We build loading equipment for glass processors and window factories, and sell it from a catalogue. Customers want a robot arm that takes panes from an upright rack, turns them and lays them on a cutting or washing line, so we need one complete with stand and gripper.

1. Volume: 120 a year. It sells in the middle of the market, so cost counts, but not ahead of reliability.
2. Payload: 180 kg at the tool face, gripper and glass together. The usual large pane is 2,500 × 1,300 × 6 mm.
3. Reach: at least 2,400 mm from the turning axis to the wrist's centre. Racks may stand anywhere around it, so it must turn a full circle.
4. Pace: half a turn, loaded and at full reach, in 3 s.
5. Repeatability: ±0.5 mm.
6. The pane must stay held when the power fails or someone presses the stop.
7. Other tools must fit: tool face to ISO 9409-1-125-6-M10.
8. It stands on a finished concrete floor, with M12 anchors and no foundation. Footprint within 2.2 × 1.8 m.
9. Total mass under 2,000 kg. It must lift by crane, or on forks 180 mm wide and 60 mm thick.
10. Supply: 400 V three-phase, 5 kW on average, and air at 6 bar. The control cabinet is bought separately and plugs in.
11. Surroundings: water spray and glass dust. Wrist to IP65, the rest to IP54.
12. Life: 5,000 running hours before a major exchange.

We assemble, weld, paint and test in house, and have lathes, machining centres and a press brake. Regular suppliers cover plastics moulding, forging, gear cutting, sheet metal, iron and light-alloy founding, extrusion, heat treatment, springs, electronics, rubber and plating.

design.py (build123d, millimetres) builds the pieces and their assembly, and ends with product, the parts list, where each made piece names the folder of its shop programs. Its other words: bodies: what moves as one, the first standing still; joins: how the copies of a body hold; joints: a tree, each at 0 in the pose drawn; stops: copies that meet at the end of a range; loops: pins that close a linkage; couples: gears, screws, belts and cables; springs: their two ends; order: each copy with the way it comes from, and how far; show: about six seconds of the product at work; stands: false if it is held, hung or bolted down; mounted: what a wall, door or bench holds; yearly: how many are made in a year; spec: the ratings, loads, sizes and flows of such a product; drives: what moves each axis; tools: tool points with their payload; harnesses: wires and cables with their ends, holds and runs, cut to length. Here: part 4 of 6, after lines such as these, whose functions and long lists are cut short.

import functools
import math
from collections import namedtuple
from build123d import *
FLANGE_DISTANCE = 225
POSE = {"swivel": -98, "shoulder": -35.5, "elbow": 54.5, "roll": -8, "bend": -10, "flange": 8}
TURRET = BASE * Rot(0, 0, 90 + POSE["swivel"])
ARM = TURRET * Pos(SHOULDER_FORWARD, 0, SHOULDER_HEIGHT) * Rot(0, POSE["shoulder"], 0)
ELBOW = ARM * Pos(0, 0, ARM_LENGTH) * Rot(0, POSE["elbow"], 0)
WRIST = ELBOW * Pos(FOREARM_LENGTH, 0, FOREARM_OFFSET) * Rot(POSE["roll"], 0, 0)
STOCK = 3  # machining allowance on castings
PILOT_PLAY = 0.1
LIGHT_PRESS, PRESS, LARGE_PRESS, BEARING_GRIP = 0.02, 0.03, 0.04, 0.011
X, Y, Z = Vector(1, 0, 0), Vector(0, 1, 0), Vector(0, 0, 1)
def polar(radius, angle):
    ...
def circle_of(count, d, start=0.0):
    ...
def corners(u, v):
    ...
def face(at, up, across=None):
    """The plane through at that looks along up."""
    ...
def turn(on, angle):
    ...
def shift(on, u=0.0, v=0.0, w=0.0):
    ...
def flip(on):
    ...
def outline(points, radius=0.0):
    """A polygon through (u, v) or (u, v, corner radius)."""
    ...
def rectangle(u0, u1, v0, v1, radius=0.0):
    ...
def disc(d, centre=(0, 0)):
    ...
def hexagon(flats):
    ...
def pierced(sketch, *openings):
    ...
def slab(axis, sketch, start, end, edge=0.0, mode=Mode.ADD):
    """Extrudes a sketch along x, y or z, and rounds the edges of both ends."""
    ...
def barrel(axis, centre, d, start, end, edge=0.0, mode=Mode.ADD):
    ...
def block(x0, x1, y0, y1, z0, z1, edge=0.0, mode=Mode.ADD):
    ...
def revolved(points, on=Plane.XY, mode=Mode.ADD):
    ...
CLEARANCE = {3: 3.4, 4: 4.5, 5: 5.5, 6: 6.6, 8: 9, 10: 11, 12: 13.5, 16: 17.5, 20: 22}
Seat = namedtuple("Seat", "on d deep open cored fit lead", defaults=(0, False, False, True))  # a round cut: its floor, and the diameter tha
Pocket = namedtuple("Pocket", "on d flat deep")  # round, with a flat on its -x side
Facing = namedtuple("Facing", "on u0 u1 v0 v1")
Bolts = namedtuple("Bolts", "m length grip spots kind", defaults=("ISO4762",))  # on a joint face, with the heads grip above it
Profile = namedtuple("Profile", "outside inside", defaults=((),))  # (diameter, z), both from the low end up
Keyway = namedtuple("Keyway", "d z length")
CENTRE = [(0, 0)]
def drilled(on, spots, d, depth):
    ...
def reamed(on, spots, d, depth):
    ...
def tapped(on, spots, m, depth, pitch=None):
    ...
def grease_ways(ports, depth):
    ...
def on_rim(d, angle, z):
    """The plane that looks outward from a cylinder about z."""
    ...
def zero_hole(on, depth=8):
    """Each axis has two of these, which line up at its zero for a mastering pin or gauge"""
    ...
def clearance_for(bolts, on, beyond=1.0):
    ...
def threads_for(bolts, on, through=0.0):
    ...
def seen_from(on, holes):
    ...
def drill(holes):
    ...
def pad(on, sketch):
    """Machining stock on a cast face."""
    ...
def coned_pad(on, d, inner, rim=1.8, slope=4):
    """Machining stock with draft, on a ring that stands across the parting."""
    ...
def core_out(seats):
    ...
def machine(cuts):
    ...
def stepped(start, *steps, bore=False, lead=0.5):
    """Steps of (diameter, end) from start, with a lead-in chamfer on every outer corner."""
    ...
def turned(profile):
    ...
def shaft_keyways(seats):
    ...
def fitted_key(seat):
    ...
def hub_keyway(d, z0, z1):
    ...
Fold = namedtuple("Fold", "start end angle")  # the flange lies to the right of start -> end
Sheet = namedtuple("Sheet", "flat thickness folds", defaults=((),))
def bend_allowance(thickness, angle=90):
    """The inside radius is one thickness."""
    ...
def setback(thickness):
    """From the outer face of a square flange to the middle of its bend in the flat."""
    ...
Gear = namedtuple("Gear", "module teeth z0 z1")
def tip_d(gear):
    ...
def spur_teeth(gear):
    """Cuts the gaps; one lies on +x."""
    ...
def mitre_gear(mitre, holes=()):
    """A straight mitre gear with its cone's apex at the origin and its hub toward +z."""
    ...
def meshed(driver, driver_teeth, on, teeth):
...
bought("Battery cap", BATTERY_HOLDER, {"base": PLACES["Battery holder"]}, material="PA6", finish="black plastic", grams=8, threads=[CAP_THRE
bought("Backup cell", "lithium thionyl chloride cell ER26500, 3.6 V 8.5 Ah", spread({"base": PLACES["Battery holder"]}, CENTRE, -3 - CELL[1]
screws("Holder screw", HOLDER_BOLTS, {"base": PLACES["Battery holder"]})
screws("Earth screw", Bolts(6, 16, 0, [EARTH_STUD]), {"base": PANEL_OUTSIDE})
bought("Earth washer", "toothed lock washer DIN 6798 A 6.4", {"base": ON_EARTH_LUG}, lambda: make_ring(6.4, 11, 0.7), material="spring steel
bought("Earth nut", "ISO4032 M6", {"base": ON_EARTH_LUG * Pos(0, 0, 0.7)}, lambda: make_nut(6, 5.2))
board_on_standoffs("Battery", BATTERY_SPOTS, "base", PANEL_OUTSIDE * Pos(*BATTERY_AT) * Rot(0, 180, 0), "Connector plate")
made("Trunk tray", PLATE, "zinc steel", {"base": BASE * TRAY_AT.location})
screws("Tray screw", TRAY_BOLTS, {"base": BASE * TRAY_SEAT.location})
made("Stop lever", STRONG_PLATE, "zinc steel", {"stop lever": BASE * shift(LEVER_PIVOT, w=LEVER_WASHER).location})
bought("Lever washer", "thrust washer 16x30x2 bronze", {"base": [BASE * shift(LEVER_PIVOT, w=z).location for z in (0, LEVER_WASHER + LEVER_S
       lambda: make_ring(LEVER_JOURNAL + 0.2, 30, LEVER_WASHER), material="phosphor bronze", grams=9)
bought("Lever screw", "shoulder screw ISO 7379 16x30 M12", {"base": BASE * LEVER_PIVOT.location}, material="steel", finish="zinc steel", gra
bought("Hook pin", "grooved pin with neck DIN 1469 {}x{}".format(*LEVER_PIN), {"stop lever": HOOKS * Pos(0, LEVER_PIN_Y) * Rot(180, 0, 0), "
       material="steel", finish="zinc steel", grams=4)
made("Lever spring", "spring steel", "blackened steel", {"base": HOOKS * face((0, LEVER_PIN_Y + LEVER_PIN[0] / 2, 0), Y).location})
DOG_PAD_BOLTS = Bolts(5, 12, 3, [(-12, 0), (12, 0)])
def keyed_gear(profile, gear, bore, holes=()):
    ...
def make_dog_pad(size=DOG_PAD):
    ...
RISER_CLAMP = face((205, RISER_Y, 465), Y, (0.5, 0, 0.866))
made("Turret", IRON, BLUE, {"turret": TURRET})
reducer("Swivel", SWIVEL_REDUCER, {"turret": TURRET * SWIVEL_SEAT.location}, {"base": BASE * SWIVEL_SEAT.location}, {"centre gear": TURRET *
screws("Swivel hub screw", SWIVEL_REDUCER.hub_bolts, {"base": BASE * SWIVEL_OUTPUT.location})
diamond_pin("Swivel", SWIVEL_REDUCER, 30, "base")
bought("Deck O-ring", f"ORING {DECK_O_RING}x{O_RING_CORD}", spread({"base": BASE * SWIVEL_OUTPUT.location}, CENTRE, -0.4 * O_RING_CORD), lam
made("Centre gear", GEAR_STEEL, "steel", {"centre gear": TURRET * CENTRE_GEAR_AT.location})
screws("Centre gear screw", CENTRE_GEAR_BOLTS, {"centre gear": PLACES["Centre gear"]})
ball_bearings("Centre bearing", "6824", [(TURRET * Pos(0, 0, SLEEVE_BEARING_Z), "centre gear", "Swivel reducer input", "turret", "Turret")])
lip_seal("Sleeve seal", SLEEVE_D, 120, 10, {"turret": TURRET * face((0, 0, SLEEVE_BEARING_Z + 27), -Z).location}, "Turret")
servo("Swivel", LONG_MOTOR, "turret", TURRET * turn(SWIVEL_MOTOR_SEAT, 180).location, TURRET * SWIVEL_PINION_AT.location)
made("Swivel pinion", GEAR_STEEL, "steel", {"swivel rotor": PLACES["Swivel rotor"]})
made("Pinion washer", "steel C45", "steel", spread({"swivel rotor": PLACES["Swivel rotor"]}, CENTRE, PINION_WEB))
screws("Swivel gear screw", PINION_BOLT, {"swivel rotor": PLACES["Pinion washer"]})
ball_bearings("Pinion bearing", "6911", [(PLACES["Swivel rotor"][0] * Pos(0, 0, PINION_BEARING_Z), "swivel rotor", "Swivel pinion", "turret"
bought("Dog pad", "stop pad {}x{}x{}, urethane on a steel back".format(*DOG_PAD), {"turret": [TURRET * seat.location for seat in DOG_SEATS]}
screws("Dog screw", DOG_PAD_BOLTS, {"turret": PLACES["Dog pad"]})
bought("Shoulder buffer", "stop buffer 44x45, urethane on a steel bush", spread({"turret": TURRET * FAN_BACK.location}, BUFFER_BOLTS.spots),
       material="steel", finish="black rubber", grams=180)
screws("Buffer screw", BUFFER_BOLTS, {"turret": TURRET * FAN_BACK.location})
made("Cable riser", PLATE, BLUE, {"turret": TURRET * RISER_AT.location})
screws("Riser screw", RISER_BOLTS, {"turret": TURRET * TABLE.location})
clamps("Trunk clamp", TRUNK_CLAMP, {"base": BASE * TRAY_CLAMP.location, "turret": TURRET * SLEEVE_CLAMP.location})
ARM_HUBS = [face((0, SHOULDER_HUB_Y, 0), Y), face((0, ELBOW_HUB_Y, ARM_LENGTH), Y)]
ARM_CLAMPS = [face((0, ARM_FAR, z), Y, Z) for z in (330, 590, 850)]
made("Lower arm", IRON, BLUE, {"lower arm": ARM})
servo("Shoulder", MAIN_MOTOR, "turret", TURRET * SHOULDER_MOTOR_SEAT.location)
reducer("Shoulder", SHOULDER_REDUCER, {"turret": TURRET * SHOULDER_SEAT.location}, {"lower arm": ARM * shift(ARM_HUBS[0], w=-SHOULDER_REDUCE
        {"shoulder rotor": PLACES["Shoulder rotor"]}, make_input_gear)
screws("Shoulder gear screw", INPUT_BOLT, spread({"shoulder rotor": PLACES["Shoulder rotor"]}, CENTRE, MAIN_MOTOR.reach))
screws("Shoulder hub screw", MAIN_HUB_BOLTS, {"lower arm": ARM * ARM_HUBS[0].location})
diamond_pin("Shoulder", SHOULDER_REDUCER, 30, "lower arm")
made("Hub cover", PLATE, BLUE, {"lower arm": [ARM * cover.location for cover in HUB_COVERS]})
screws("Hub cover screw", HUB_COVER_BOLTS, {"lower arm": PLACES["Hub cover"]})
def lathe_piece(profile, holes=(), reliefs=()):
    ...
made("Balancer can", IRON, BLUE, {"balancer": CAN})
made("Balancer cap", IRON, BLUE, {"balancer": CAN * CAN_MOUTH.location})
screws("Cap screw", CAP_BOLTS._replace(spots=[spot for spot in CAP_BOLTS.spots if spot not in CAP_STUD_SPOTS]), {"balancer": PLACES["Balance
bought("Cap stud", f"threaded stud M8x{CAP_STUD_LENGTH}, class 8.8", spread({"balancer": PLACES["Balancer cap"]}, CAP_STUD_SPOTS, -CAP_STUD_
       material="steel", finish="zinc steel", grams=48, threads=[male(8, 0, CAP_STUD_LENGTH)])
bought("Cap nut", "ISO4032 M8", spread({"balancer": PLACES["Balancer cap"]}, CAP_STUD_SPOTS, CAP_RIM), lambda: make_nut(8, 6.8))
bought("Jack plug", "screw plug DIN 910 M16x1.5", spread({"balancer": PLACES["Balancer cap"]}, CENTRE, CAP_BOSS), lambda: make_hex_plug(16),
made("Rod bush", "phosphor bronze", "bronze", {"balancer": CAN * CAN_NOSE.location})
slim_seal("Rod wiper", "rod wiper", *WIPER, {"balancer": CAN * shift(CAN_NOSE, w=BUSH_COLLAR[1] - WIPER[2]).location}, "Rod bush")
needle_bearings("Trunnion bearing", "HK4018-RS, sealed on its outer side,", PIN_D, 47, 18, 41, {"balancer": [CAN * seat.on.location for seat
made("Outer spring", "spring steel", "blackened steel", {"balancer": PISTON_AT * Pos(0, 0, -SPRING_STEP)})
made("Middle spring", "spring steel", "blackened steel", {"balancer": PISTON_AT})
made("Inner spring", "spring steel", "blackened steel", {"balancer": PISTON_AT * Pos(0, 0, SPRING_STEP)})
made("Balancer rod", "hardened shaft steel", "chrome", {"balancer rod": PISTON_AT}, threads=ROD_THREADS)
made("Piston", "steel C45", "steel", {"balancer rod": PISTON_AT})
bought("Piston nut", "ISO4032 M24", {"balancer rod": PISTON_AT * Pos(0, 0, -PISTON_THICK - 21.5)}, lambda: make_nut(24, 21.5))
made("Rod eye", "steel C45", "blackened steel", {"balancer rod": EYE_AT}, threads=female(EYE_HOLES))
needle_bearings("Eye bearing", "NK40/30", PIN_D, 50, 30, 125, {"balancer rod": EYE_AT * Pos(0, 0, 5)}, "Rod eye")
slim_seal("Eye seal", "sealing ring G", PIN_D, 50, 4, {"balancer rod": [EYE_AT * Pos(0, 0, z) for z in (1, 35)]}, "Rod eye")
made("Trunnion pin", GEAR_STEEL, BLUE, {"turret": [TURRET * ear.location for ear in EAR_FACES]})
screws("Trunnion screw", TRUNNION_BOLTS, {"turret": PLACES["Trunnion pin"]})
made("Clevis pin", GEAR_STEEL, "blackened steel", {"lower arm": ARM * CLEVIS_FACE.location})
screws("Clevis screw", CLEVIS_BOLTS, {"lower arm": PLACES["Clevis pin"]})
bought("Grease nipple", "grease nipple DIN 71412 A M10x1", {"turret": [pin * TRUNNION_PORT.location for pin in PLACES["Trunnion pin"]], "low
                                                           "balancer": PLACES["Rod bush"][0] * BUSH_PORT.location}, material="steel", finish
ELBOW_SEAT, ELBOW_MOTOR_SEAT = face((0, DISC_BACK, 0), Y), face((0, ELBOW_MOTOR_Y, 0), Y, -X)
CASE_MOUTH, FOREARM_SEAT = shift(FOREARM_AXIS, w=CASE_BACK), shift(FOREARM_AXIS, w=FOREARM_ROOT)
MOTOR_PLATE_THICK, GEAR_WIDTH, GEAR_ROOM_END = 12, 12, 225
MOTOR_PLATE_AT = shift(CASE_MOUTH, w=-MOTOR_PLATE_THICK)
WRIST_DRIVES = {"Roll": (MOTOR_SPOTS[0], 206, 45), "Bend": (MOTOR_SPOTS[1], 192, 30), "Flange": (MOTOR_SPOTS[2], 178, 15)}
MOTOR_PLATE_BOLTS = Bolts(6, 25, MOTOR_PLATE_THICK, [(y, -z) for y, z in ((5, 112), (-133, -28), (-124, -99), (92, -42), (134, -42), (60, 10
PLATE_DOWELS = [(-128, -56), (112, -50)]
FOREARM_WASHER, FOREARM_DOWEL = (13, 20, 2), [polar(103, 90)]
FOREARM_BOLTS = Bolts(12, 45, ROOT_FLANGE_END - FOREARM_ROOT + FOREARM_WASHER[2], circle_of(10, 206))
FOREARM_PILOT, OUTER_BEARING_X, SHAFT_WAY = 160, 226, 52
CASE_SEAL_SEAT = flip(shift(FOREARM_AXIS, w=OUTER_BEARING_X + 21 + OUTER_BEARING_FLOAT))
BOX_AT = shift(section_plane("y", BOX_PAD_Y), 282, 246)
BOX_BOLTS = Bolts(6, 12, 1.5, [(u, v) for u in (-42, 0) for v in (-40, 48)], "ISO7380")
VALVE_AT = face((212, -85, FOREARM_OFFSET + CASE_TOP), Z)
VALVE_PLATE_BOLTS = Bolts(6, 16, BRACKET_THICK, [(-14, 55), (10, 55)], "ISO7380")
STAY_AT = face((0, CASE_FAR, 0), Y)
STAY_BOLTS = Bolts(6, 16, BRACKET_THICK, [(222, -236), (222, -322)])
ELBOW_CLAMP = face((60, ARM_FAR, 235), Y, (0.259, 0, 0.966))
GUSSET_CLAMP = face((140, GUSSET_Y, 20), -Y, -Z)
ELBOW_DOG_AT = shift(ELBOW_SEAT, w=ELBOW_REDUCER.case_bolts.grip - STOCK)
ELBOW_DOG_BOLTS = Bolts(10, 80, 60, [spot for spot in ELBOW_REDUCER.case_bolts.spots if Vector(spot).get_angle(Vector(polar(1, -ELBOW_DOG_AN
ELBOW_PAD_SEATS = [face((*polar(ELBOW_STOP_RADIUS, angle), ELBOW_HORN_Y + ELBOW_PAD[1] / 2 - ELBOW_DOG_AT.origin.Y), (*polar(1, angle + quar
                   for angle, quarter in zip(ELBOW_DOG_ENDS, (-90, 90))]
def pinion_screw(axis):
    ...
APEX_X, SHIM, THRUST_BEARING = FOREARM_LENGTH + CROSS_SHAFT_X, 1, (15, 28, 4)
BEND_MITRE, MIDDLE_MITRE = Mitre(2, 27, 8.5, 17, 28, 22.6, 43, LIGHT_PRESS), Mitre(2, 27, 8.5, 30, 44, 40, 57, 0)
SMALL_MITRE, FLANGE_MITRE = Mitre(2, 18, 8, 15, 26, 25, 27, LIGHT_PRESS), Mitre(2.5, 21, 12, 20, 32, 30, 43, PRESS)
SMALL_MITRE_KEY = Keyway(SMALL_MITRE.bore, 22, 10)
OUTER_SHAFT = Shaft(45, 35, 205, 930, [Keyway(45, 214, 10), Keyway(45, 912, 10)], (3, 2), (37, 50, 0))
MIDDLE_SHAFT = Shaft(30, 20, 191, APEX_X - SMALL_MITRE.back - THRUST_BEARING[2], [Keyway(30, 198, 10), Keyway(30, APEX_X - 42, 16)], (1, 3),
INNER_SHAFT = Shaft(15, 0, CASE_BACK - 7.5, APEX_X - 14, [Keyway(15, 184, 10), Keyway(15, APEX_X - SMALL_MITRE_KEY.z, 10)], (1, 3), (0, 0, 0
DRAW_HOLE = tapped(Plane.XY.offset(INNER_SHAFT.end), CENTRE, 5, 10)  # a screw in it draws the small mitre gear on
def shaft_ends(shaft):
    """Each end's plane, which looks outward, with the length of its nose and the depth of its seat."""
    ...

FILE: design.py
def needle_seats(shaft):
    return [hole for on, _, deep in shaft_ends(shaft) if deep for hole in reamed(on, CENTRE, shaft.seats[0], deep)]


def drive_shaft(shaft, holes=()):
    with BuildPart() as part:
        slab("z", pierced(disc(shaft.d), disc(shaft.bore)) if shaft.bore else disc(shaft.d), shaft.start, shaft.end)
        for on, nose, deep in shaft_ends(shaft):
            revolved([(shaft.d - nose, 0), (shaft.d + 1, 0), (shaft.d + 1, -nose - 1)], on, Mode.SUBTRACT)
            if deep:
                revolved([(0, -1), (shaft.seats[0] - 1, -1), (shaft.seats[0] + 1, 0), (0, 0)], on, Mode.SUBTRACT)
        drill([*needle_seats(shaft), *holes])
        shaft_keyways(shaft.keyways)
    return part.part


def make_outer_shaft():
    return drive_shaft(OUTER_SHAFT)


def make_middle_shaft():
    return drive_shaft(MIDDLE_SHAFT)


def make_inner_shaft():
    return drive_shaft(INNER_SHAFT, DRAW_HOLE)


AXIS_AT = ELBOW * FOREARM_AXIS.location
made("Elbow housing", ALLOY, BLUE, {"forearm": ELBOW})
servo("Elbow", MAIN_MOTOR, "forearm", ELBOW * turn(ELBOW_MOTOR_SEAT, -90).location)
reducer("Elbow", ELBOW_REDUCER, {"forearm": ELBOW * ELBOW_SEAT.location}, {"lower arm": ARM * shift(ARM_HUBS[1], w=-ELBOW_REDUCER.length).location}, {"elbow rotor": PLACES["Elbow rotor"]}, make_input_gear,
        taken=ELBOW_DOG_BOLTS.spots)
made("Elbow dog", STRONG_PLATE, BLUE, {"forearm": ELBOW * ELBOW_DOG_AT.location})
screws("Elbow dog screw", ELBOW_DOG_BOLTS, {"forearm": ELBOW * ELBOW_SEAT.location})
bought("Elbow pad", "stop pad {}x{}x{}, urethane on a steel back".format(*ELBOW_PAD), {"forearm": [PLACES["Elbow dog"][0] * seat.location for seat in ELBOW_PAD_SEATS]},
       lambda: make_dog_pad(ELBOW_PAD), material="steel", finish=BLUE, grams=52)
screws("Elbow pad screw", DOG_PAD_BOLTS, {"forearm": PLACES["Elbow pad"]})
screws("Elbow gear screw", INPUT_BOLT, spread({"elbow rotor": PLACES["Elbow rotor"]}, CENTRE, MAIN_MOTOR.reach))
screws("Elbow hub screw", MAIN_HUB_BOLTS, {"lower arm": ARM * ARM_HUBS[1].location})
diamond_pin("Elbow", ELBOW_REDUCER, 30, "lower arm")
made("Motor plate", IRON, BLUE, {"forearm": ELBOW * flip(CASE_MOUTH).location})  # bedded on sealing compound
screws("Motor plate screw", MOTOR_PLATE_BOLTS, {"forearm": ELBOW * flip(CASE_MOUTH).location})
dowels("Motor plate dowel", 8, 20, spread({"forearm": ELBOW * CASE_MOUTH.location}, PLATE_DOWELS), "Elbow housing")
SHAFTS = {"Roll": ("Outer shaft", OUTER_SHAFT), "Bend": ("Middle shaft", MIDDLE_SHAFT), "Flange": ("Inner shaft", INNER_SHAFT)}
for axis, (spot, x, _) in WRIST_DRIVES.items():
    name, seat = SHAFTS[axis][0], shift(MOTOR_PLATE_AT, *spot)
    servo(axis, WRIST_MOTOR, "forearm", ELBOW * turn(seat, 180).location, ELBOW * meshed(FOREARM_AXIS, WHEEL_TEETH, seat, PINION_TEETH).location)
    made(f"{axis} pinion", GEAR_STEEL, "steel", {f"{axis.lower()} rotor": PLACES[f"{axis} rotor"]})
    made(name, "hardened shaft steel", "steel", {name.lower(): AXIS_AT})
    made(f"{axis} wheel", GEAR_STEEL, "steel", {name.lower(): AXIS_AT * Pos(0, 0, x)})
    set_screws(f"{axis} gear screw", pinion_screw(axis), {f"{axis.lower()} rotor": PLACES[f"{axis} rotor"][0]})
    join("glue" if axis == "Roll" else "press", f"{axis} wheel", name)
for axis, motor in MOTORS.items():
    screws(f"{axis} motor screw", motor.bolts, {"turret" if axis in ("Swivel", "Shoulder") else "forearm": PLACES[f"{axis} stator"][0] * Rot(180, 0, 0)})
keys("Shaft key", [(name.lower(), name, AXIS_AT, way) for name, shaft in SHAFTS.values() for way in shaft.keyways if way.length == 10])
keys("Middle gear key", [("middle shaft", "Middle shaft", AXIS_AT, MIDDLE_SHAFT.keyways[1])])
ball_bearings("Outer shaft bearing", "6909", [(AXIS_AT * Pos(0, 0, OUTER_BEARING_X), "outer shaft", "Outer shaft", "forearm", "Elbow housing")], sliding=True)
ball_bearings("Inner shaft bearing", "6902", [(AXIS_AT * Pos(0, 0, INNER_SHAFT.start), "inner shaft", "Inner shaft", "forearm", "Motor plate")], sliding=True)
bought("Inner thrust washer", "bronze thrust washer 15x28x0.9", {"inner shaft": AXIS_AT * Pos(0, 0, WRIST_DRIVES["Flange"][1] + GEAR_WIDTH)}, lambda: make_ring(15.1, 28, 0.9),
       material="phosphor bronze", grams=3.5)
# No needle cup lies under a press fit. One stands right behind the small mitre gear, and a second 47 further back takes the gear's moment.
needle_bearings("Inner needle bearing", "HK1516", 15, 21, 16, 15,
                {"middle shaft": [AXIS_AT * Pos(0, 0, z) for z in (MIDDLE_SHAFT.start + MIDDLE_SHAFT.seats[1] - 16, MIDDLE_SHAFT.end - MIDDLE_SHAFT.seats[2], MIDDLE_SHAFT.end - 16.5)]}, "Middle shaft")
# These two keep the gear case's oil out of the gaps between the shafts.
slim_seal("Middle shaft seal", "sealing ring G", 30, 37, 4, {"outer shaft": AXIS_AT * Pos(0, 0, OUTER_SHAFT.start + 1)}, "Outer shaft")
slim_seal("Inner shaft seal", "sealing ring G", 15, 21, 3, {"middle shaft": AXIS_AT * Pos(0, 0, MIDDLE_SHAFT.start + 1)}, "Middle shaft")
bought("Steady bush", "sintered bronze bush 15x20x20", {"middle shaft": AXIS_AT * Pos(0, 0, (MIDDLE_SHAFT.start + MIDDLE_SHAFT.end) / 2)}, lambda: make_race(15.08, 19.96, 20), material="sintered bronze", grams=18)
join("glue", "Steady bush", "Middle shaft")
lip_seal("Gear case seal", OUTER_SHAFT.d, 62, 7, {"forearm": ELBOW * CASE_SEAL_SEAT.location}, "Elbow housing")

# ---------------------------------------------------------------- junction box, valves and harness stay

BOX_WIDTH, BOX_HEIGHT, BOX_WALL = 128, 198, BOX_BOLTS.grip
PILLAR_SPOTS = corners(BOX_WIDTH / 2 - 13, BOX_HEIGHT / 2 - 13)
PILLAR_BOLTS = Bolts(4, 8, BOX_WALL, PILLAR_SPOTS, "ISO7380")
PILLAR_LENGTH, GASKET_WIDTH, GASKET_THICK, GASKET_SQUEEZE = 60, 5, 5, 2
BOX_DEPTH = BOX_WALL + PILLAR_LENGTH - GASKET_THICK + GASKET_SQUEEZE
PILLAR_HOLES = tapped(flip(Plane.XY), CENTRE, 4, 10) + tapped(Plane.XY.offset(PILLAR_LENGTH), CENTRE, 4, 10)
TOOL_BOARD, TOOL_BOARD_AT = (56, 110), (-26, -10)
TOOL_BOARD_SPOTS = corners(TOOL_BOARD[0] / 2 - 4, TOOL_BOARD[1] / 2 - 4)
GLANDS = [face((BOX_WIDTH / 2, -40, 28), X), face((BOX_WIDTH / 2, 50, 28), X), face((-10, BOX_HEIGHT / 2, 28), Y)]
BOX_HOLES = [hole for gland in GLANDS for hole in drilled(gland, CENTRE, 16.25, 3)] + drilled(shift(Plane.XY, *TOOL_BOARD_AT, BOX_WALL), TOOL_BOARD_SPOTS, 4.2, 3)


def tray(width, height, depth, holes):
    """A sheet with its four sides folded up; the sizes are outside."""
    u, v = width / 2 - 2 * BOX_WALL, height / 2 - 2 * BOX_WALL
    half, leg = bend_allowance(BOX_WALL) / 2, bend_allowance(BOX_WALL) + depth - 2 * BOX_WALL
    a, b = u - 0.5, v - 0.5
    quarter = [(u + leg, b), (a, b), (a, v + leg)]
    flat = outline([(sx * x, sy * y) for sx, sy in corners(1, 1) for x, y in quarter[::sx * sy]])
    folds = [Fold((a, v + half), (-a, v + half), 90), Fold((-a, -v - half), (a, -v - half), 90), Fold((u + half, -b), (u + half, b), 90), Fold((-u - half, b), (-u - half, -b), 90)]
    return Sheet(pierced(flat, *holes), BOX_WALL, folds)


BOX_SHEET = tray(BOX_WIDTH, BOX_HEIGHT, BOX_DEPTH, [disc(CLEARANCE[4], spot) for spot in PILLAR_SPOTS] + [disc(CLEARANCE[6], spot) for spot in BOX_BOLTS.spots])
LID_SHEET = tray(BOX_WIDTH + 2 * BOX_WALL + 1, BOX_HEIGHT + 2 * BOX_WALL + 1, 14, [disc(CLEARANCE[4], spot) for spot in PILLAR_SPOTS])
VALVE_BOLTS = Bolts(5, 25, 19, [(18, 0), (142, 0)])
VALVE_EDGE, VALVE_GUARD, GUARD_HEIGHT = -30, (34, 116), 42  # the plate's near edge is turned up to guard the valves
GUARD_FOLD = VALVE_EDGE - bend_allowance(BRACKET_THICK) / 2
GUARD_END = GUARD_FOLD - GUARD_HEIGHT + setback(BRACKET_THICK)

VALVE_PLATE_OUTLINE = [(-26, VALVE_EDGE), (VALVE_GUARD[0], VALVE_EDGE, 0), (VALVE_GUARD[0], GUARD_END), (VALVE_GUARD[1], GUARD_END, 16), (VALVE_GUARD[1], VALVE_EDGE, 0), (152, VALVE_EDGE), (152, 30),
                       (60, 30), (24, 67), (-26, 67)]
VALVE_PLATE_SHEET = Sheet(pierced(outline(VALVE_PLATE_OUTLINE, 6), *[disc(CLEARANCE[6], spot) for spot in VALVE_PLATE_BOLTS.spots]), BRACKET_THICK,
                          [Fold((VALVE_GUARD[0], GUARD_FOLD), (VALVE_GUARD[1], GUARD_FOLD), 90)])
VALVE_PLATE_HOLES = threads_for(VALVE_BOLTS, Plane.XY.offset(BRACKET_THICK), BRACKET_THICK)
# The stay carries the harness over the top of the lower arm; its flat is drawn in the housing's (x, -z)
STAY_WEB_X = 186
STAY_FIRST = STAY_WEB_X + setback(BRACKET_THICK)
STAY_SECOND = STAY_FIRST - (ARM_FAR - CASE_FAR) + 2 * setback(BRACKET_THICK)
STAY_END = STAY_SECOND - (STAY_WEB_X + BRACKET_THICK - 18) + setback(BRACKET_THICK)
STAY_SHEET = Sheet(outline([(236, -334, 5), (236, -208, 5), (STAY_END, -208, 8), (STAY_END, -262, 8), (STAY_SECOND - 30, -334, 8)]), BRACKET_THICK,
                   [Fold((STAY_SECOND, -208), (STAY_SECOND, -334), -90), Fold((STAY_FIRST, -208), (STAY_FIRST, -334), 90)])
STAY_HOLES = seen_from(STAY_AT, clearance_for(STAY_BOLTS, STAY_AT) + threads_for(clamp_bolts(ARM_CLAMP), ELBOW_CLAMP, BRACKET_THICK))


def make_junction_box():
    return plate(BOX_SHEET, BOX_HOLES)


def make_box_lid():
    return plate(LID_SHEET)


def make_lid_gasket():
    u, v = BOX_WIDTH / 2 - 0.5, BOX_HEIGHT / 2 - 0.5
    return plate(Sheet(pierced(rectangle(-u, u, -v, v), rectangle(GASKET_WIDTH - u, u - GASKET_WIDTH, GASKET_WIDTH - v, v - GASKET_WIDTH)), GASKET_THICK))


def make_tool_board():
    return bare_board(TOOL_BOARD, TOOL_BOARD_SPOTS)


def make_lid_pillar():
    with BuildPart() as pillar:
        slab("z", hexagon(8), 0, PILLAR_LENGTH)
        drill(PILLAR_HOLES)
    return pillar.part


def make_gland(bore):
    with BuildPart() as gland:
        turned(Profile([(16, -8), (16, 3.5), (15.2, 3.5), (15.2, 5.5), (21.3, 5.5), (21.3, 19), (15.2, 25)]))
        slab("z", hexagon(19), 0, 3.5)
        barrel("z", (0, 0), bore, -8, 25, mode=Mode.SUBTRACT)
    return gland.part


def make_valve_plate():
    return plate(VALVE_PLATE_SHEET, VALVE_PLATE_HOLES)


def make_harness_stay():
    return plate(STAY_SHEET, STAY_HOLES)


def make_valve_block():
    """A manifold with two valves; each solenoid has a plug cap and a hand override, and each exhaust a silencer."""
    with BuildPart() as valves:
        slab("z", rectangle(10, 150, -27, 27, 3), 0, VALVE_BOLTS.grip)
        for y, solenoids in ((-16, (-4, 122)), (16, (-4,))):
            block(34, 124, y - 10, y + 10, 14, 43, 2)
            for x in solenoids:
                block(x, x + 40, y - 9.5, y + 9.5, 22, 45, 3)
                block(x + 6, x + 28, y - 8, y + 8, 41, 56, 3)
                barrel("z", (x + 17, y), 7, 52, 60, 1)
            for x, d, top in ((62, 14, 57), (88, 9, 51)):
                barrel("z", (x, y), d, 40, top, 2)
        block(124, 146, 8, 26, 14, 38, 2)
        drill(clearance_for(VALVE_BOLTS, Plane.XY))
    return valves.part


BOX = ELBOW * BOX_AT.location
made("Junction box", "steel DC01", GREY, {"forearm": BOX})  # its corners are filled with seam sealer
screws("Box screw", BOX_BOLTS, {"forearm": BOX})
made("Box lid", "steel DC01", GREY, {"forearm": BOX * Pos(0, 0, PILLAR_LENGTH + 2 * BOX_WALL) * Rot(180, 0, 0)})
bought("Lid gasket", f"self-adhesive foam strip {GASKET_WIDTH}x{GASKET_THICK}", spread({"forearm": PLACES["Box lid"]}, CENTRE, BOX_WALL), material="foam", finish="black rubber", grams=1)
join("glue", "Lid gasket", "Box lid")
bought("Lid pillar", f"hexagon spacer M4x{PILLAR_LENGTH}, female both ends", spread({"forearm": BOX}, PILLAR_SPOTS, BOX_WALL), material="brass", grams=25, threads=female(PILLAR_HOLES))
screws("Pillar screw", PILLAR_BOLTS, {"forearm": BOX * Pos(0, 0, BOX_WALL) * Rot(180, 0, 0)})
screws("Lid screw", PILLAR_BOLTS, {"forearm": BOX * Pos(0, 0, BOX_WALL + PILLAR_LENGTH)})
bought("Inlet gland", "GLAND M16", {"forearm": BOX * GLANDS[0].location}, lambda: make_gland(9))
bought("Outlet gland", "cable gland M16x1.5 with a reducing insert, 3 to 6 mm", {"forearm": [BOX * gland.location for gland in GLANDS[1:]]}, lambda: make_gland(5),
       material="PA6", finish="black plastic", grams=8, threads=[male(16, 0, -8, 1.5)])
bought("Gland nut", "gland lock nut M16x1.5", spread({"forearm": PLACES["Inlet gland"] + PLACES["Outlet gland"]}, CENTRE, -BOX_WALL - 5), lambda: make_nut(16, 5),
       material="brass", grams=12, threads=[{**male(16, 0, 5, 1.5), "male": False}])
board_on_standoffs("Tool", TOOL_BOARD_SPOTS, "forearm", BOX * Pos(*TOOL_BOARD_AT), "Junction box")
made("Valve plate", PLATE, BLUE, {"forearm": ELBOW * VALVE_AT.location})
screws("Valve plate screw", VALVE_PLATE_BOLTS, {"forearm": PLACES["Valve plate"]})
VALVES = ELBOW * shift(VALVE_AT, w=BRACKET_THICK).location
bought("Valve block", "manifold of two 3/2 solenoid valves 24 V, 2 W a coil, M8 socket: suction latches until the blow-off signal resets it, blow-off is normally closed",
       {"forearm": VALVES}, material="aluminium", finish="black plastic", grams=720)
screws("Valve screw", VALVE_BOLTS, {"forearm": VALVES})
made("Harness stay", PLATE, BLUE, {"forearm": ELBOW * STAY_AT.location})
screws("Stay screw", STAY_BOLTS, {"forearm": PLACES["Harness stay"]})
clamps("Arm clamp", ARM_CLAMP, {"turret": TURRET * RISER_CLAMP.location, "lower arm": [ARM * on.location for on in ARM_CLAMPS], "forearm": ELBOW * ELBOW_CLAMP.location})
clamps("Branch clamp", BRANCH_CLAMP, {"forearm": ELBOW * GUSSET_CLAMP.location})

# ---------------------------------------------------------------- forearm

ROLL_SEAT = Plane.XY.offset(FOREARM_FRONT)
FOREARM_CLAMPS = [face((0, HOSE_PAD_TOP, z), Y, Z) for z in HOSE_PADS]
GUIDE_AT = face((0, 0, FRONT_FLANGE_BACK), -Z, -X)
GUIDE_BOLTS = Bolts(6, 20, 10, [polar(91, angle) for angle in (0, 30, 150)])
GUIDE_EYE = 114
# The tool lines lie on a plastic pad, on the near half of the accessory block.
HOSE_PAD_AT = face((-38, ACCESSORY_TOP, sum(ACCESSORY_BLOCK[2:]) / 2), Y)
HOSE_PAD_BOLTS = Bolts(6, 30, 20, [(-16, -44), (-16, 44)], "ISO7380")
HOSE_PAD_SHEET, HOSE_PAD_HOLES = Sheet(rectangle(-30, 30, -59, 59, 8), HOSE_PAD_BOLTS.grip), clearance_for(HOSE_PAD_BOLTS, Plane.XY)
FOREARM_HOLES = [*clearance_for(FOREARM_BOLTS, Plane.XY.offset(FOREARM_ROOT)), *threads_for(ROLL_REDUCER.case_bolts, ROLL_SEAT), *threads_for(GUIDE_BOLTS, GUIDE_AT),
                 *[hole for on in FOREARM_CLAMPS for hole in threads_for(clamp_bolts(HOSE_CLAMP), on, 18)], *reamed(face((0, 0, FOREARM_ROOT), -Z), [(x, -y) for x, y in FOREARM_DOWEL], 10.03, 22),
                 *threads_for(HOSE_PAD_BOLTS, HOSE_PAD_AT)]
FOREARM_BORE, FOREARM_SPIGOT = 138, 6
FOREARM_CORE = [(FOREARM_BORE, 310), (152, 335, 10), (152, 465, 20), (FOREARM_BORE, 500, 20)]
# A wall with a lip seal shuts the roll reducer's grease off from the forearm's bore
SEAL_WALL_D, SEAL_WALL_BACK, SEAL_WALL_FRONT, ROLL_SEAL = 146, -21, -9, (55, 72, 8)
ROLL_NEEDLE_Z = 36  # in the reducer's input sleeve, beyond the outer shaft's press fit
SEAL_WALL_PROFILE = Profile(stepped(SEAL_WALL_BACK, (SEAL_WALL_D, SEAL_WALL_FRONT)), stepped(SEAL_WALL_BACK, (60, SEAL_WALL_FRONT - ROLL_SEAL[2] - 1), (ROLL_SEAL[1], SEAL_WALL_FRONT), bore=True))
FOREARM_SEATS = [Seat(ROLL_SEAT, 202, STOCK, FOREARM_BORE), Seat(shift(ROLL_SEAT, w=SEAL_WALL_FRONT), ROLL_REDUCER.pilot + PILOT_PLAY, -SEAL_WALL_FRONT, FOREARM_BORE, fit=True),
                 Seat(shift(ROLL_SEAT, w=SEAL_WALL_BACK), SEAL_WALL_D + PILOT_PLAY, SEAL_WALL_FRONT - SEAL_WALL_BACK, FOREARM_BORE, fit=True)]


def core_forearm():
    revolved([(0, 280), (FOREARM_BORE, 280), *FOREARM_CORE, (FOREARM_BORE, 910), (0, 910)], mode=Mode.SUBTRACT)


def forearm_casting():
    low = FOREARM_ROOT - FOREARM_SPIGOT
    with BuildPart() as forearm:
        add(forearm_skin())
        barrel("z", (0, 0), ROOT_FLANGE_D, low, FOREARM_ROOT)
        for d, back, front in ((ROOT_FLANGE_D, low, ROOT_FLANGE_END), (FRONT_FLANGE_D, FRONT_FLANGE_BACK, FOREARM_FRONT)):
            coned_pad(face((0, 0, back), -Z), d, FOREARM_BORE - 2, rim=1.5, slope=5)
            coned_pad(face((0, 0, front), Z), d, FOREARM_BORE - 2, rim=1.5, slope=5)
        core_forearm()
    return forearm.part


def make_forearm():
    low = FOREARM_ROOT - FOREARM_SPIGOT
    with BuildPart() as forearm:
        add(forearm_skin())
        turned(Profile([(FOREARM_PILOT - 2, low), (FOREARM_PILOT, low + 1), (FOREARM_PILOT, FOREARM_ROOT)]))
        core_forearm()
        machine(FOREARM_SEATS)
        drill(FOREARM_HOLES)
    return forearm.part


def hose_guide_sheet():
    with BuildSketch() as flat:
        Circle(101)
        add(outline([(-52, 70), (52, 70), (0, 186, 30)]))
        Circle(TUBE_D / 2 + 1.5, mode=Mode.SUBTRACT)
        add([rectangle(-110, 110, -110, -12), rectangle(-TUBE_D / 2 - 1.5, TUBE_D / 2 + 1.5, -20, 0), disc(24, (0, GUIDE_EYE))], mode=Mode.SUBTRACT)
    return Sheet(flat.face(), GUIDE_BOLTS.grip)


def make_hose_guide():
    return plate(hose_guide_sheet(), clearance_for(GUIDE_BOLTS, Plane.XY))


def make_hose_pad():
    return plate(HOSE_PAD_SHEET, HOSE_PAD_HOLES)


def make_guide_grommet():
    return lathe_piece(Profile(stepped(-2, (27.5, 0), (24, GUIDE_BOLTS.grip), (27.5, GUIDE_BOLTS.grip + 2), lead=0), stepped(-2, (18, GUIDE_BOLTS.grip + 2), bore=True, lead=2)))


def make_roll_input():
    end = OUTER_SHAFT.end - FOREARM_FRONT
    with BuildPart() as sleeve:
        turned(Profile(stepped(SEAL_WALL_BACK, (ROLL_SEAL[0], -7), (54, 20), (62, 30), (54, 100), lead=1.5),
                       stepped(SEAL_WALL_BACK, (OUTER_SHAFT.d - LARGE_PRESS, end), (OUTER_SHAFT.seats[0], ROLL_NEEDLE_Z + 12), (MIDDLE_SHAFT.d + 2, 100), bore=True)))
        hub_keyway(OUTER_SHAFT.d, SEAL_WALL_BACK, end)
    return sleeve.part


def make_seal_wall():
    return lathe_piece(SEAL_WALL_PROFILE)


WRIST_FLANGE = face((WRIST_ROOT, 0, 0), X)
made("Forearm", ALLOY, BLUE, {"forearm": AXIS_AT})
screws("Forearm screw", FOREARM_BOLTS, {"forearm": ELBOW * FOREARM_SEAT.location})
bought("Forearm washer", "hardened washer ISO 7092, {}x{}x{}".format(*FOREARM_WASHER), spread({"forearm": AXIS_AT}, FOREARM_BOLTS.spots, ROOT_FLANGE_END), lambda: make_ring(*FOREARM_WASHER),
       material="steel", finish="blackened steel", grams=3)
dowels("Forearm dowel", 10, 24, spread({"forearm": ELBOW * FOREARM_SEAT.location}, FOREARM_DOWEL), "Elbow housing")
made("Seal wall", "aluminium 6061-T6", "aluminium", {"forearm": AXIS_AT * ROLL_SEAT.location})
join("glue", "Seal wall", "Forearm")
lip_seal("Roll seal", *ROLL_SEAL, {"forearm": AXIS_AT * shift(ROLL_SEAT, w=SEAL_WALL_FRONT - ROLL_SEAL[2] - 1).location}, "Seal wall")
made("Hose guide", "aluminium 6061-T6", BLUE, {"forearm": AXIS_AT * GUIDE_AT.location})
screws("Guide screw", GUIDE_BOLTS, {"forearm": PLACES["Hose guide"]})
made("Hose pad", "acetal (POM)", "#e6bfa4 plastic", {"forearm": AXIS_AT * HOSE_PAD_AT.location})
screws("Hose pad screw", HOSE_PAD_BOLTS, {"forearm": PLACES["Hose pad"]})
bought("Guide grommet", "slit rubber grommet 18x24x10", spread({"forearm": PLACES["Hose guide"]}, [(0, GUIDE_EYE)]), material="rubber NBR", finish="black rubber", grams=4)
join("press", "Guide grommet", "Hose guide")
reducer("Roll", ROLL_REDUCER, {"forearm": AXIS_AT * ROLL_SEAT.location}, {"wrist": WRIST * shift(WRIST_FLANGE, w=-ROLL_REDUCER.length).location}, {"outer shaft": AXIS_AT * ROLL_SEAT.location}, make_roll_input)
join("press", "Roll reducer input", "Outer shaft")
needle_bearings("Middle needle bearing", "HK3012", 30, 37, 12, 23, {"outer shaft": [AXIS_AT * Pos(0, 0, z) for z in (OUTER_SHAFT.start + OUTER_SHAFT.seats[1] - 12, FOREARM_FRONT + ROLL_NEEDLE_Z)]},
                "Outer shaft", "Roll reducer input")
screws("Roll hub screw", ROLL_REDUCER.hub_bolts, {"wrist": WRIST * WRIST_FLANGE.location})
diamond_pin("Roll", ROLL_REDUCER, 24, "wrist")

# ---------------------------------------------------------------- wrist: the bend train lies in the near cheek, the flange train in the far one

NEAR, FAR = face((0, 0, 0), -Y), face((0, 0, 0), Y)  # heights on both count outward from the middle plane
SIDE_WHEEL_AT, GEAR_FLOOR, BEND_SEAT_Y = 98, 101, 80
CROSS_PINION, SIDE_WHEEL = Gear(2, 20, 102.5, 115), Gear(2, 85, 5, 17)
FAR_PINION, IDLER_WHEEL = CROSS_PINION._replace(teeth=26), SIDE_WHEEL._replace(teeth=79)
# Every mitre gear is keyed, and bears on a shim that is graded to set its backlash. All but the middle one are pressed; a screw in the shaft's end draws on those that no press reaches.
MITRE_SEAT, NECK_BEARING_Z, FAR_BEARING_Y, FAR_BORE = BEND_MITRE.back + SHIM, MIDDLE_MITRE.back + SHIM, 40, 62
BEND_MITRE_KEY, FLANGE_MITRE_KEY, WHEEL_KEY, BEND_KEY = Keyway(17, 33, 16), Keyway(20, 33, 16), Keyway(20, 106.5, 16), Keyway(28, 106.5, 16)
SIDE_WHEEL_PROFILE = Profile(stepped(0, (42, SIDE_WHEEL.z0), (tip_d(SIDE_WHEEL), SIDE_WHEEL.z1), lead=0.3), stepped(0, (BEND_KEY.d - PRESS, SIDE_WHEEL.z1), bore=True))
IDLER_WHEEL_PROFILE = Profile(stepped(0, (26.6, 1), (36, IDLER_WHEEL.z0), (tip_d(IDLER_WHEEL), IDLER_WHEEL.z1), lead=0.3), stepped(0, (WHEEL_KEY.d - PRESS, IDLER_WHEEL.z1), bore=True))
PULLER_HOLES = tapped(Plane.XY.offset(SIDE_WHEEL.z1), circle_of(2, 64, 90), 8, 15)  # in both wheels
WHEEL_END = SIDE_WHEEL_AT + SIDE_WHEEL.z1 + 1
WHEEL_DRAW_HOLE = tapped(Plane.XY.offset(WHEEL_END), CENTRE, 6, 12)
MITRE_WASHER, MITRE_TOE = (6.6, 22, 2), 22.5
MITRE_BOLT = Bolts(6, 16, MITRE_WASHER[2], CENTRE)
MITRE_BOLT_SEAT = face((0, 0, MITRE_TOE), -Z)


def pinion_steps(pinion):
    return (tip_d(pinion), pinion.z1), (9.9, CHEEK_OUTER - 0.5)

BEND_CROSS_PROFILE = Profile(stepped(MITRE_TOE + 1, (17, MITRE_SEAT + 10), (22, 93), (25, 100), (28, CROSS_PINION.z0), *pinion_steps(CROSS_PINION)))
# This one goes into the far cheek as a cartridge, with its bearings and its mitre gear.
FLANGE_CROSS_PROFILE = Profile(stepped(14, (SMALL_MITRE.bore, SMALL_MITRE.back + SHIM), (25, FAR_BEARING_Y + 17), (29.5, 84), (30, 100), (36, FAR_PINION.z0), *pinion_steps(FAR_PINION)))
BEND_CROSS_HOLES, FLANGE_CROSS_HOLES = (tapped(face((0, 0, profile.outside[0][1]), -Z), CENTRE, m, depth) for profile, m, depth in ((BEND_CROSS_PROFILE, 6, 16), (FLANGE_CROSS_PROFILE, 5, 10)))
# The idler's near bearing takes 4.2 kN at the peak and stands 7.8; at the rated torque it lasts over 6,000 hours.
IDLER_PROFILE = Profile(stepped(22, (FLANGE_MITRE.bore, MITRE_SEAT + 15), (26, SIDE_WHEEL_AT - 12), (WHEEL_KEY.d, WHEEL_END)))
JOURNAL_D, JOURNAL_PILOT, JOURNAL_BEARING_Y = 90, 62, 70
JOURNAL_BOLTS = Bolts(6, 60, 49, circle_of(6, 76, 30))
JOURNAL_PROFILE = Profile(stepped(37, (JOURNAL_PILOT, TILT_HALF), (JOURNAL_D, JOURNAL_BEARING_Y + 18), (99, TILT_HALF + JOURNAL_BOLTS.grip), (56, SIDE_WHEEL_AT)),
                          stepped(37, (52, MITRE_SEAT + 15), (45, 70), (37, SIDE_WHEEL_AT - 12), (42, SIDE_WHEEL_AT), bore=True))
# The spacer leads the middle mitre gear's thrust from its bearing into the roll reducer's carrier.
NECK_SPACER_PROFILE = Profile(*[stepped(NECK_BEARING_Z + BEARINGS["6206"][2], (d, CROSS_SHAFT_X - WRIST_ROOT - 5), bore=bore) for d, bore in ((61.9, False), (55, True))])
MIDDLE_MITRE_SCREW = SetScrew(6, 6, MIDDLE_MITRE.bore, MIDDLE_MITRE.hub, 51)
# The mitre gears run in cored rooms, 4 clear of the cast skin; the bores that they pass on the way in are machined.
KNUCKLE_ROOM, THROAT_D, THROAT_X, TILT_ROOM = 66, 58, -140, 64
COVER_BOLTS = Bolts(5, 12, 2, circle_of(8, 206, 22.5))
COVER_SEATS = [Facing(flip(Plane.XY), -147, 114, -114, 114), *[Seat(shift(Plane.XY, *spot, COVER_BOLTS.grip), 10, COVER_RIM - COVER_BOLTS.grip) for spot in COVER_BOLTS.spots]]
GREASE_PORT = face((62, -22, COVER_HEIGHT), Z)
# The tool lines are clamped on the far side of each wrist link, so that each of the three axes has a loop of its own
WRIST_STAY_AT = shift(FAR, w=CHEEK_OUTER + COVER_RIM)
WRIST_STAY_BOLTS = Bolts(5, 25, 10, COVER_BOLTS.spots[3:5])  # in place of two of the cover's screws
WRIST_CLAMP = turn(shift(WRIST_STAY_AT, -122, 0, WRIST_STAY_BOLTS.grip), -40)  # slanted the way that the roll loop winds
WRIST_STAY_HOLES = seen_from(WRIST_STAY_AT, clearance_for(WRIST_STAY_BOLTS, WRIST_STAY_AT) + threads_for(clamp_bolts(HOSE_CLAMP), WRIST_CLAMP, WRIST_STAY_BOLTS.grip))
TILT_PAD, POST_LENGTH, POST_STUD = shift(FAR, TILT_PAD_X, 0, TILT_PAD_Y), 45, 10
POST_HOLE = tapped(Plane.XY.offset(POST_LENGTH), CENTRE, 6, 12)
HUB_SEAT_X, HUB_SEAT_D, HUB_SEAT_STOCK = WRIST_ROOT + ROLL_REDUCER.hub_bolts.grip, 103, 2  # the flange is faced under the heads of the roll hub screws
COVER_HOLES = clearance_for(COVER_BOLTS, Plane.XY) + tapped(GREASE_PORT, CENTRE, 10, 12, 1)
WRIST_SEATS = [Seat(flip(WRIST_FLANGE), 146, STOCK, 52), Seat(shift(flip(WRIST_FLANGE), w=-6), ROLL_REDUCER.spigot + PILOT_PLAY, 6, 52, fit=True),
               Seat(face((CROSS_SHAFT_X - NECK_BEARING_Z, 0, 0), -X), 62, CROSS_SHAFT_X - NECK_BEARING_Z - WRIST_ROOT - 6, 52, fit=True),
               Seat(face((THROAT_X + 1, 0, 0), -X), THROAT_D, THROAT_X + 1 - CROSS_SHAFT_X + NECK_BEARING_Z, 52),
               Pocket(shift(NEAR, w=BEND_SEAT_Y), BEND_REDUCER.flange + 2, BEND_REDUCER.flat + 1, CHEEK_OUTER - BEND_SEAT_Y),
               Seat(shift(NEAR, w=44), BEND_REDUCER.pilot + PILOT_PLAY, BEND_SEAT_Y - 44, 130, True, True),
               Seat(shift(FAR, w=JOURNAL_BEARING_Y), 125, GEAR_FLOOR - JOURNAL_BEARING_Y, 96, True, True), Seat(shift(FAR, w=56), 110, 14, 96, fit=True),
               Seat(shift(NEAR, CROSS_SHAFT_X, 0, 93), 37, 8, 26, fit=True), Seat(shift(NEAR, CROSS_SHAFT_X, 0, MITRE_SEAT), 35, 93 - MITRE_SEAT, 26, fit=True, lead=False),
               Seat(shift(NEAR, CROSS_SHAFT_X, 0, 37), 31, MITRE_SEAT - 37, 26),
               Seat(shift(FAR, CROSS_SHAFT_X, 0, FAR_BEARING_Y), FAR_BORE, CHEEK_OUTER - FAR_BEARING_Y, 52, fit=True), Seat(shift(FAR, CROSS_SHAFT_X, 0, 33), THROAT_D, FAR_BEARING_Y - 33, 52)]
WRIST_FACINGS = [Facing(shift(side, w=CHEEK_OUTER), -147, 114, -114, 114) for side in (NEAR, FAR)]
WRIST_HOLES = [*drilled(flip(WRIST_FLANGE), ROLL_REDUCER.hub_bolts.spots, CLEARANCE[ROLL_REDUCER.hub_bolts.m], ROLL_REDUCER.hub_bolts.grip + 1), *threads_for(BEND_REDUCER.case_bolts, shift(NEAR, w=BEND_SEAT_Y)),
               *[hole for side in (NEAR, FAR) for hole in threads_for(COVER_BOLTS, shift(side, w=CHEEK_OUTER))],
               *reamed(flip(WRIST_FLANGE), ROLL_REDUCER.dowel_spots, ROLL_REDUCER.dowel + 0.03, ROLL_REDUCER.hub_bolts.grip + 2)]
WRIST_RIM_HOLES = zero_hole(Plane(WRIST_FLANGE.location * on_rim(144, ROLL_ZERO, 9).location)) + zero_hole(face((0, 72, CHEEK_D / 2), Z))
FORWARD = face((0, 0, 0), X)
FLANGE_SEAT, TILT_RECESS = shift(FORWARD, w=TILT_FRONT), TILT_FRONT - FLANGE_REDUCER.back - 0.5
TILT_SEATS = [*[Seat(shift(side, w=TILT_HALF), 114, STOCK) for side in (NEAR, FAR)], Seat(shift(NEAR, w=TILT_HALF - 6), BEND_REDUCER.spigot + PILOT_PLAY, 6, fit=True),
              Seat(shift(FAR, w=24), JOURNAL_PILOT + PILOT_PLAY, TILT_HALF - 24, 56, fit=True), Seat(FLANGE_SEAT, TILT_D + 2, STOCK, 120),
              Seat(shift(FORWARD, w=TILT_RECESS), FLANGE_REDUCER.pilot + PILOT_PLAY, TILT_FRONT - TILT_RECESS, 56, True, True), Seat(shift(FORWARD, w=40), 62, TILT_RECESS - 40, 56, fit=True)]
TILT_HOLES = [*threads_for(BEND_REDUCER.hub_bolts, shift(NEAR, w=TILT_HALF)), *threads_for(JOURNAL_BOLTS, shift(FAR, w=TILT_HALF)), *threads_for(FLANGE_REDUCER.case_bolts, FLANGE_SEAT),
              *reamed(shift(NEAR, w=TILT_HALF), BEND_REDUCER.dowel_spots, BEND_REDUCER.dowel + 0.03, 9.5)]
TILT_PORT = face((0, 0, TILT_HUB_D / 2), Z)  # its grease passes the mitre gears, and leaves by the flange reducer's port
TILT_TOP_HOLES = grease_ways([TILT_PORT], 27) + zero_hole(face((70, 24, TILT_ARM_HALF), Z))
TILT_PAD_HOLES = tapped(TILT_PAD, clamp_bolts(HOSE_CLAMP).spots, 6, POST_STUD + 2)
# Tool flange to ISO 9409-1-125-6-M10: pilot 80 H7, dowel 10 H7
FLANGE_THICK, FLANGE_PILOT = FLANGE_DISTANCE - TILT_FRONT - FLANGE_REDUCER.length, 80
TOOL_BOLTS, TOOL_DOWEL = Bolts(10, 35, 20, circle_of(6, 125)), [(0, 62.5)]
TOOL_FLANGE_PROFILE = Profile(stepped(-FLANGE_THICK, (160, 0), lead=1), stepped(-FLANGE_THICK, (FLANGE_PILOT, 0), bore=True))
TOOL_FLANGE_BACK = Plane.XY.offset(-FLANGE_THICK)
TOOL_FLANGE_SEATS = [Seat(shift(TOOL_FLANGE_BACK, *spot, FLANGE_REDUCER.hub_bolts.grip), 15, FLANGE_THICK - FLANGE_REDUCER.hub_bolts.grip) for spot in FLANGE_REDUCER.hub_bolts.spots]
TOOL_FLANGE_HOLES = clearance_for(FLANGE_REDUCER.hub_bolts, TOOL_FLANGE_BACK) + threads_for(TOOL_BOLTS, Plane.XY, FLANGE_THICK) + reamed(Plane.XY, TOOL_DOWEL, 10, FLANGE_THICK + 2)
TOOL_FLANGE_HOLES += reamed(Plane.XY, FLANGE_REDUCER.dowel_spots, FLANGE_REDUCER.dowel + 0.03, FLANGE_THICK + 2)
TOOL_FLANGE_ZERO = zero_hole(on_rim(160, 90, -FLANGE_THICK / 2))


@functools.cache
def wrist_casting():
    with BuildPart() as wrist:
        add(wrist_skin())
        pad(flip(WRIST_FLANGE), disc(144))
        barrel("x", (0, 0), 144, HUB_SEAT_X, HUB_SEAT_X + HUB_SEAT_STOCK)
        for side, wheel in ((NEAR, SIDE_WHEEL), (FAR, IDLER_WHEEL)):
            pad(shift(side, w=CHEEK_OUTER), cheek_outline())
            for x, d in ((0, tip_d(wheel) + 6), (CROSS_SHAFT_X, 52)):
                add(Solid.make_cylinder(d / 2, 25, shift(side, x, 0, GEAR_FLOOR)), mode=Mode.SUBTRACT)
        barrel("y", (CROSS_SHAFT_X, 0), KNUCKLE_ROOM, -38, 36, 2, Mode.SUBTRACT)
        barrel("y", (CROSS_SHAFT_X, 0), 26, -CHEEK_OUTER, 0, mode=Mode.SUBTRACT)
        barrel("y", (CROSS_SHAFT_X, 0), THROAT_D - 2 * STOCK, 0, CHEEK_OUTER, mode=Mode.SUBTRACT)
        revolved([(0, WRIST_ROOT - 5), (THROAT_D - 2 * STOCK, WRIST_ROOT - 5), (THROAT_D - 2 * STOCK, THROAT_X), (KNUCKLE_ROOM - 1, THROAT_X, 2), (KNUCKLE_ROOM - 1, CROSS_SHAFT_X), (0, CROSS_SHAFT_X)],
                 face((0, 0, 0), X, Z), Mode.SUBTRACT)
        barrel("y", (0, 0), 96, CHEEK_INNER - 5, GEAR_FLOOR, mode=Mode.SUBTRACT)
        core_out(WRIST_SEATS)
    return wrist.part


def make_wrist_housing():
    with BuildPart() as wrist:
        add(wrist_casting())
        machine(WRIST_FACINGS + WRIST_SEATS)
        slab("x", pierced(disc(150), disc(HUB_SEAT_D)), HUB_SEAT_X, HUB_SEAT_X + 2 * HUB_SEAT_STOCK, mode=Mode.SUBTRACT)
        drill(WRIST_HOLES + WRIST_RIM_HOLES)
    return wrist.part


def cover_casting():
    with BuildPart() as cover:
        add(cover_skin())
        pad(flip(Plane.XY), cheek_outline())
        revolved([(0, -STOCK), (180, -STOCK), (152, COVER_HEIGHT - 9, 6), (0, COVER_HEIGHT - 9)], mode=Mode.SUBTRACT)
    return cover.part


def make_wrist_cover():
    with BuildPart() as cover:
        add(cover_casting())
        machine(COVER_SEATS)
        drill(COVER_HOLES)
    return cover.part


@functools.cache
def tilt_casting():
    with BuildPart() as tilt:
        add(tilt_skin())
        for on, d in ((shift(NEAR, w=TILT_HALF), TILT_HUB_D), (shift(FAR, w=TILT_HALF), TILT_HUB_D), (FLANGE_SEAT, TILT_D)):
            pad(on, disc(d))
        revolved([(0, -31), (TILT_ROOM, -31, 4), (TILT_ROOM, 29), (56, 33), (56, 50), (0, 50)], turn(FAR, 180), Mode.SUBTRACT)
        revolved([(0, 0), (TILT_ROOM - 1, 0), (TILT_ROOM - 1, 42), (56, 42), (56, 150), (0, 150)], turn(FORWARD, 90), Mode.SUBTRACT)
        core_out(TILT_SEATS)
    return tilt.part


def make_tilt_body():
    with BuildPart() as tilt:
        add(tilt_casting())
        machine(TILT_SEATS)
        drill(TILT_HOLES + TILT_TOP_HOLES + TILT_PAD_HOLES)
    return tilt.part


def wrist_stay_sheet():
    with BuildSketch() as flat:
        add(cheek_outline())
        add(rectangle(-150, -60, -50, 50), mode=Mode.INTERSECT)
        Circle(96, mode=Mode.SUBTRACT)
    return Sheet(flat.face(), WRIST_STAY_BOLTS.grip)


def make_wrist_stay():
    return plate(wrist_stay_sheet(), WRIST_STAY_HOLES)


def make_clamp_post():
    with BuildPart() as post:
        slab("z", hexagon(13), 0, POST_LENGTH)
        turned(Profile([(5, -POST_STUD), (6, 0.5 - POST_STUD), (6, 0)]))
        drill(POST_HOLE)
    return post.part


def cross_shaft(profile, pinion, keyway, holes):
    with BuildPart() as shaft:
        turned(profile)
        spur_teeth(pinion)
        shaft_keyways([keyway])
        drill(holes)
    return shaft.part


def make_bend_cross_shaft():
    return cross_shaft(BEND_CROSS_PROFILE, CROSS_PINION, BEND_MITRE_KEY, BEND_CROSS_HOLES)


def make_flange_cross_shaft():
    return cross_shaft(FLANGE_CROSS_PROFILE, FAR_PINION, SMALL_MITRE_KEY, FLANGE_CROSS_HOLES)


def make_idler_shaft():
    with BuildPart() as shaft:
        turned(IDLER_PROFILE)
        shaft_keyways([FLANGE_MITRE_KEY, WHEEL_KEY])
        drill(WHEEL_DRAW_HOLE)
    return shaft.part


def make_side_wheel():
    return keyed_gear(SIDE_WHEEL_PROFILE, SIDE_WHEEL, BEND_KEY.d, PULLER_HOLES)


def make_idler_wheel():
    return keyed_gear(IDLER_WHEEL_PROFILE, IDLER_WHEEL, WHEEL_KEY.d, PULLER_HOLES)


def make_tilt_journal():
    return lathe_piece(JOURNAL_PROFILE, clearance_for(JOURNAL_BOLTS, Plane.XY.offset(TILT_HALF)))


def make_neck_spacer():
    return lathe_piece(NECK_SPACER_PROFILE)


def make_tool_flange():
    with BuildPart() as flange:
        turned(TOOL_FLANGE_PROFILE)
        machine(TOOL_FLANGE_SEATS)
        drill(TOOL_FLANGE_HOLES + TOOL_FLANGE_ZERO)
    return flange.part


def make_mitre_gear():
    return mitre_gear(BEND_MITRE)


def make_flange_mitre_gear():
    return mitre_gear(FLANGE_MITRE)


def make_middle_mitre_gear():
    return mitre_gear(MIDDLE_MITRE, set_screw_hole(MIDDLE_MITRE_SCREW))


def make_small_mitre_gear():
    return mitre_gear(SMALL_MITRE)


def make_bend_carrier():
    """Its screws pass right through, from the input side."""
    unit, output = BEND_REDUCER, Plane.XY.offset(TILT_HALF - BEND_SEAT_Y)
    with BuildPart() as carrier:
        turned(Profile(stepped(output.origin.Z - 5, (unit.spigot, output.origin.Z), (unit.hub, 12 - unit.back), (unit.hub + 10, unit.length - 12), (unit.hub, unit.length))))
        barrel("z", (0, 0), unit.bore + 0.1, -22, unit.length, mode=Mode.SUBTRACT)
        barrel("z", (0, 0), unit.bore + 8.1, -10.1, 0.1, mode=Mode.SUBTRACT)
        barrel("z", (0, 0), 44, SIDE_WHEEL_AT - BEND_SEAT_Y - 1, unit.length, mode=Mode.SUBTRACT)
        machine([Seat(shift(output, *spot, unit.hub_bolts.grip), 14, 9) for spot in unit.hub_bolts.spots])
        drill(clearance_for(unit.hub_bolts, output) + reamed(flip(output), unit.dowel_spots, unit.dowel, 9))
    return carrier.part


def make_bend_input():
    bore = BEND_REDUCER.bore
    with BuildPart() as shaft:
        turned(Profile(stepped(BEND_SEAT_Y - 20, (bore, BEND_SEAT_Y - 10), (bore + 8, BEND_SEAT_Y), (bore, SIDE_WHEEL_AT), (BEND_KEY.d, WHEEL_END))))
        fitted_key(BEND_KEY)
        drill(WHEEL_DRAW_HOLE)
    return shaft.part


def make_flange_input():
    with BuildPart() as shaft:
        turned(Profile(stepped(22, (FLANGE_MITRE.bore, MITRE_SEAT), (25, MITRE_SEAT + 17), (30, TILT_FRONT + 20), (38, TILT_FRONT + 30), (30, TILT_FRONT + 45))))
        shaft_keyways([FLANGE_MITRE_KEY])
    return shaft.part


APEX_BACK = face((CROSS_SHAFT_X, 0, 0), -X, (0, *polar(1, -POSE["roll"])))
BEND_CROSS_AT = meshed(APEX_BACK, MIDDLE_MITRE.teeth, shift(NEAR, CROSS_SHAFT_X), BEND_MITRE.teeth)
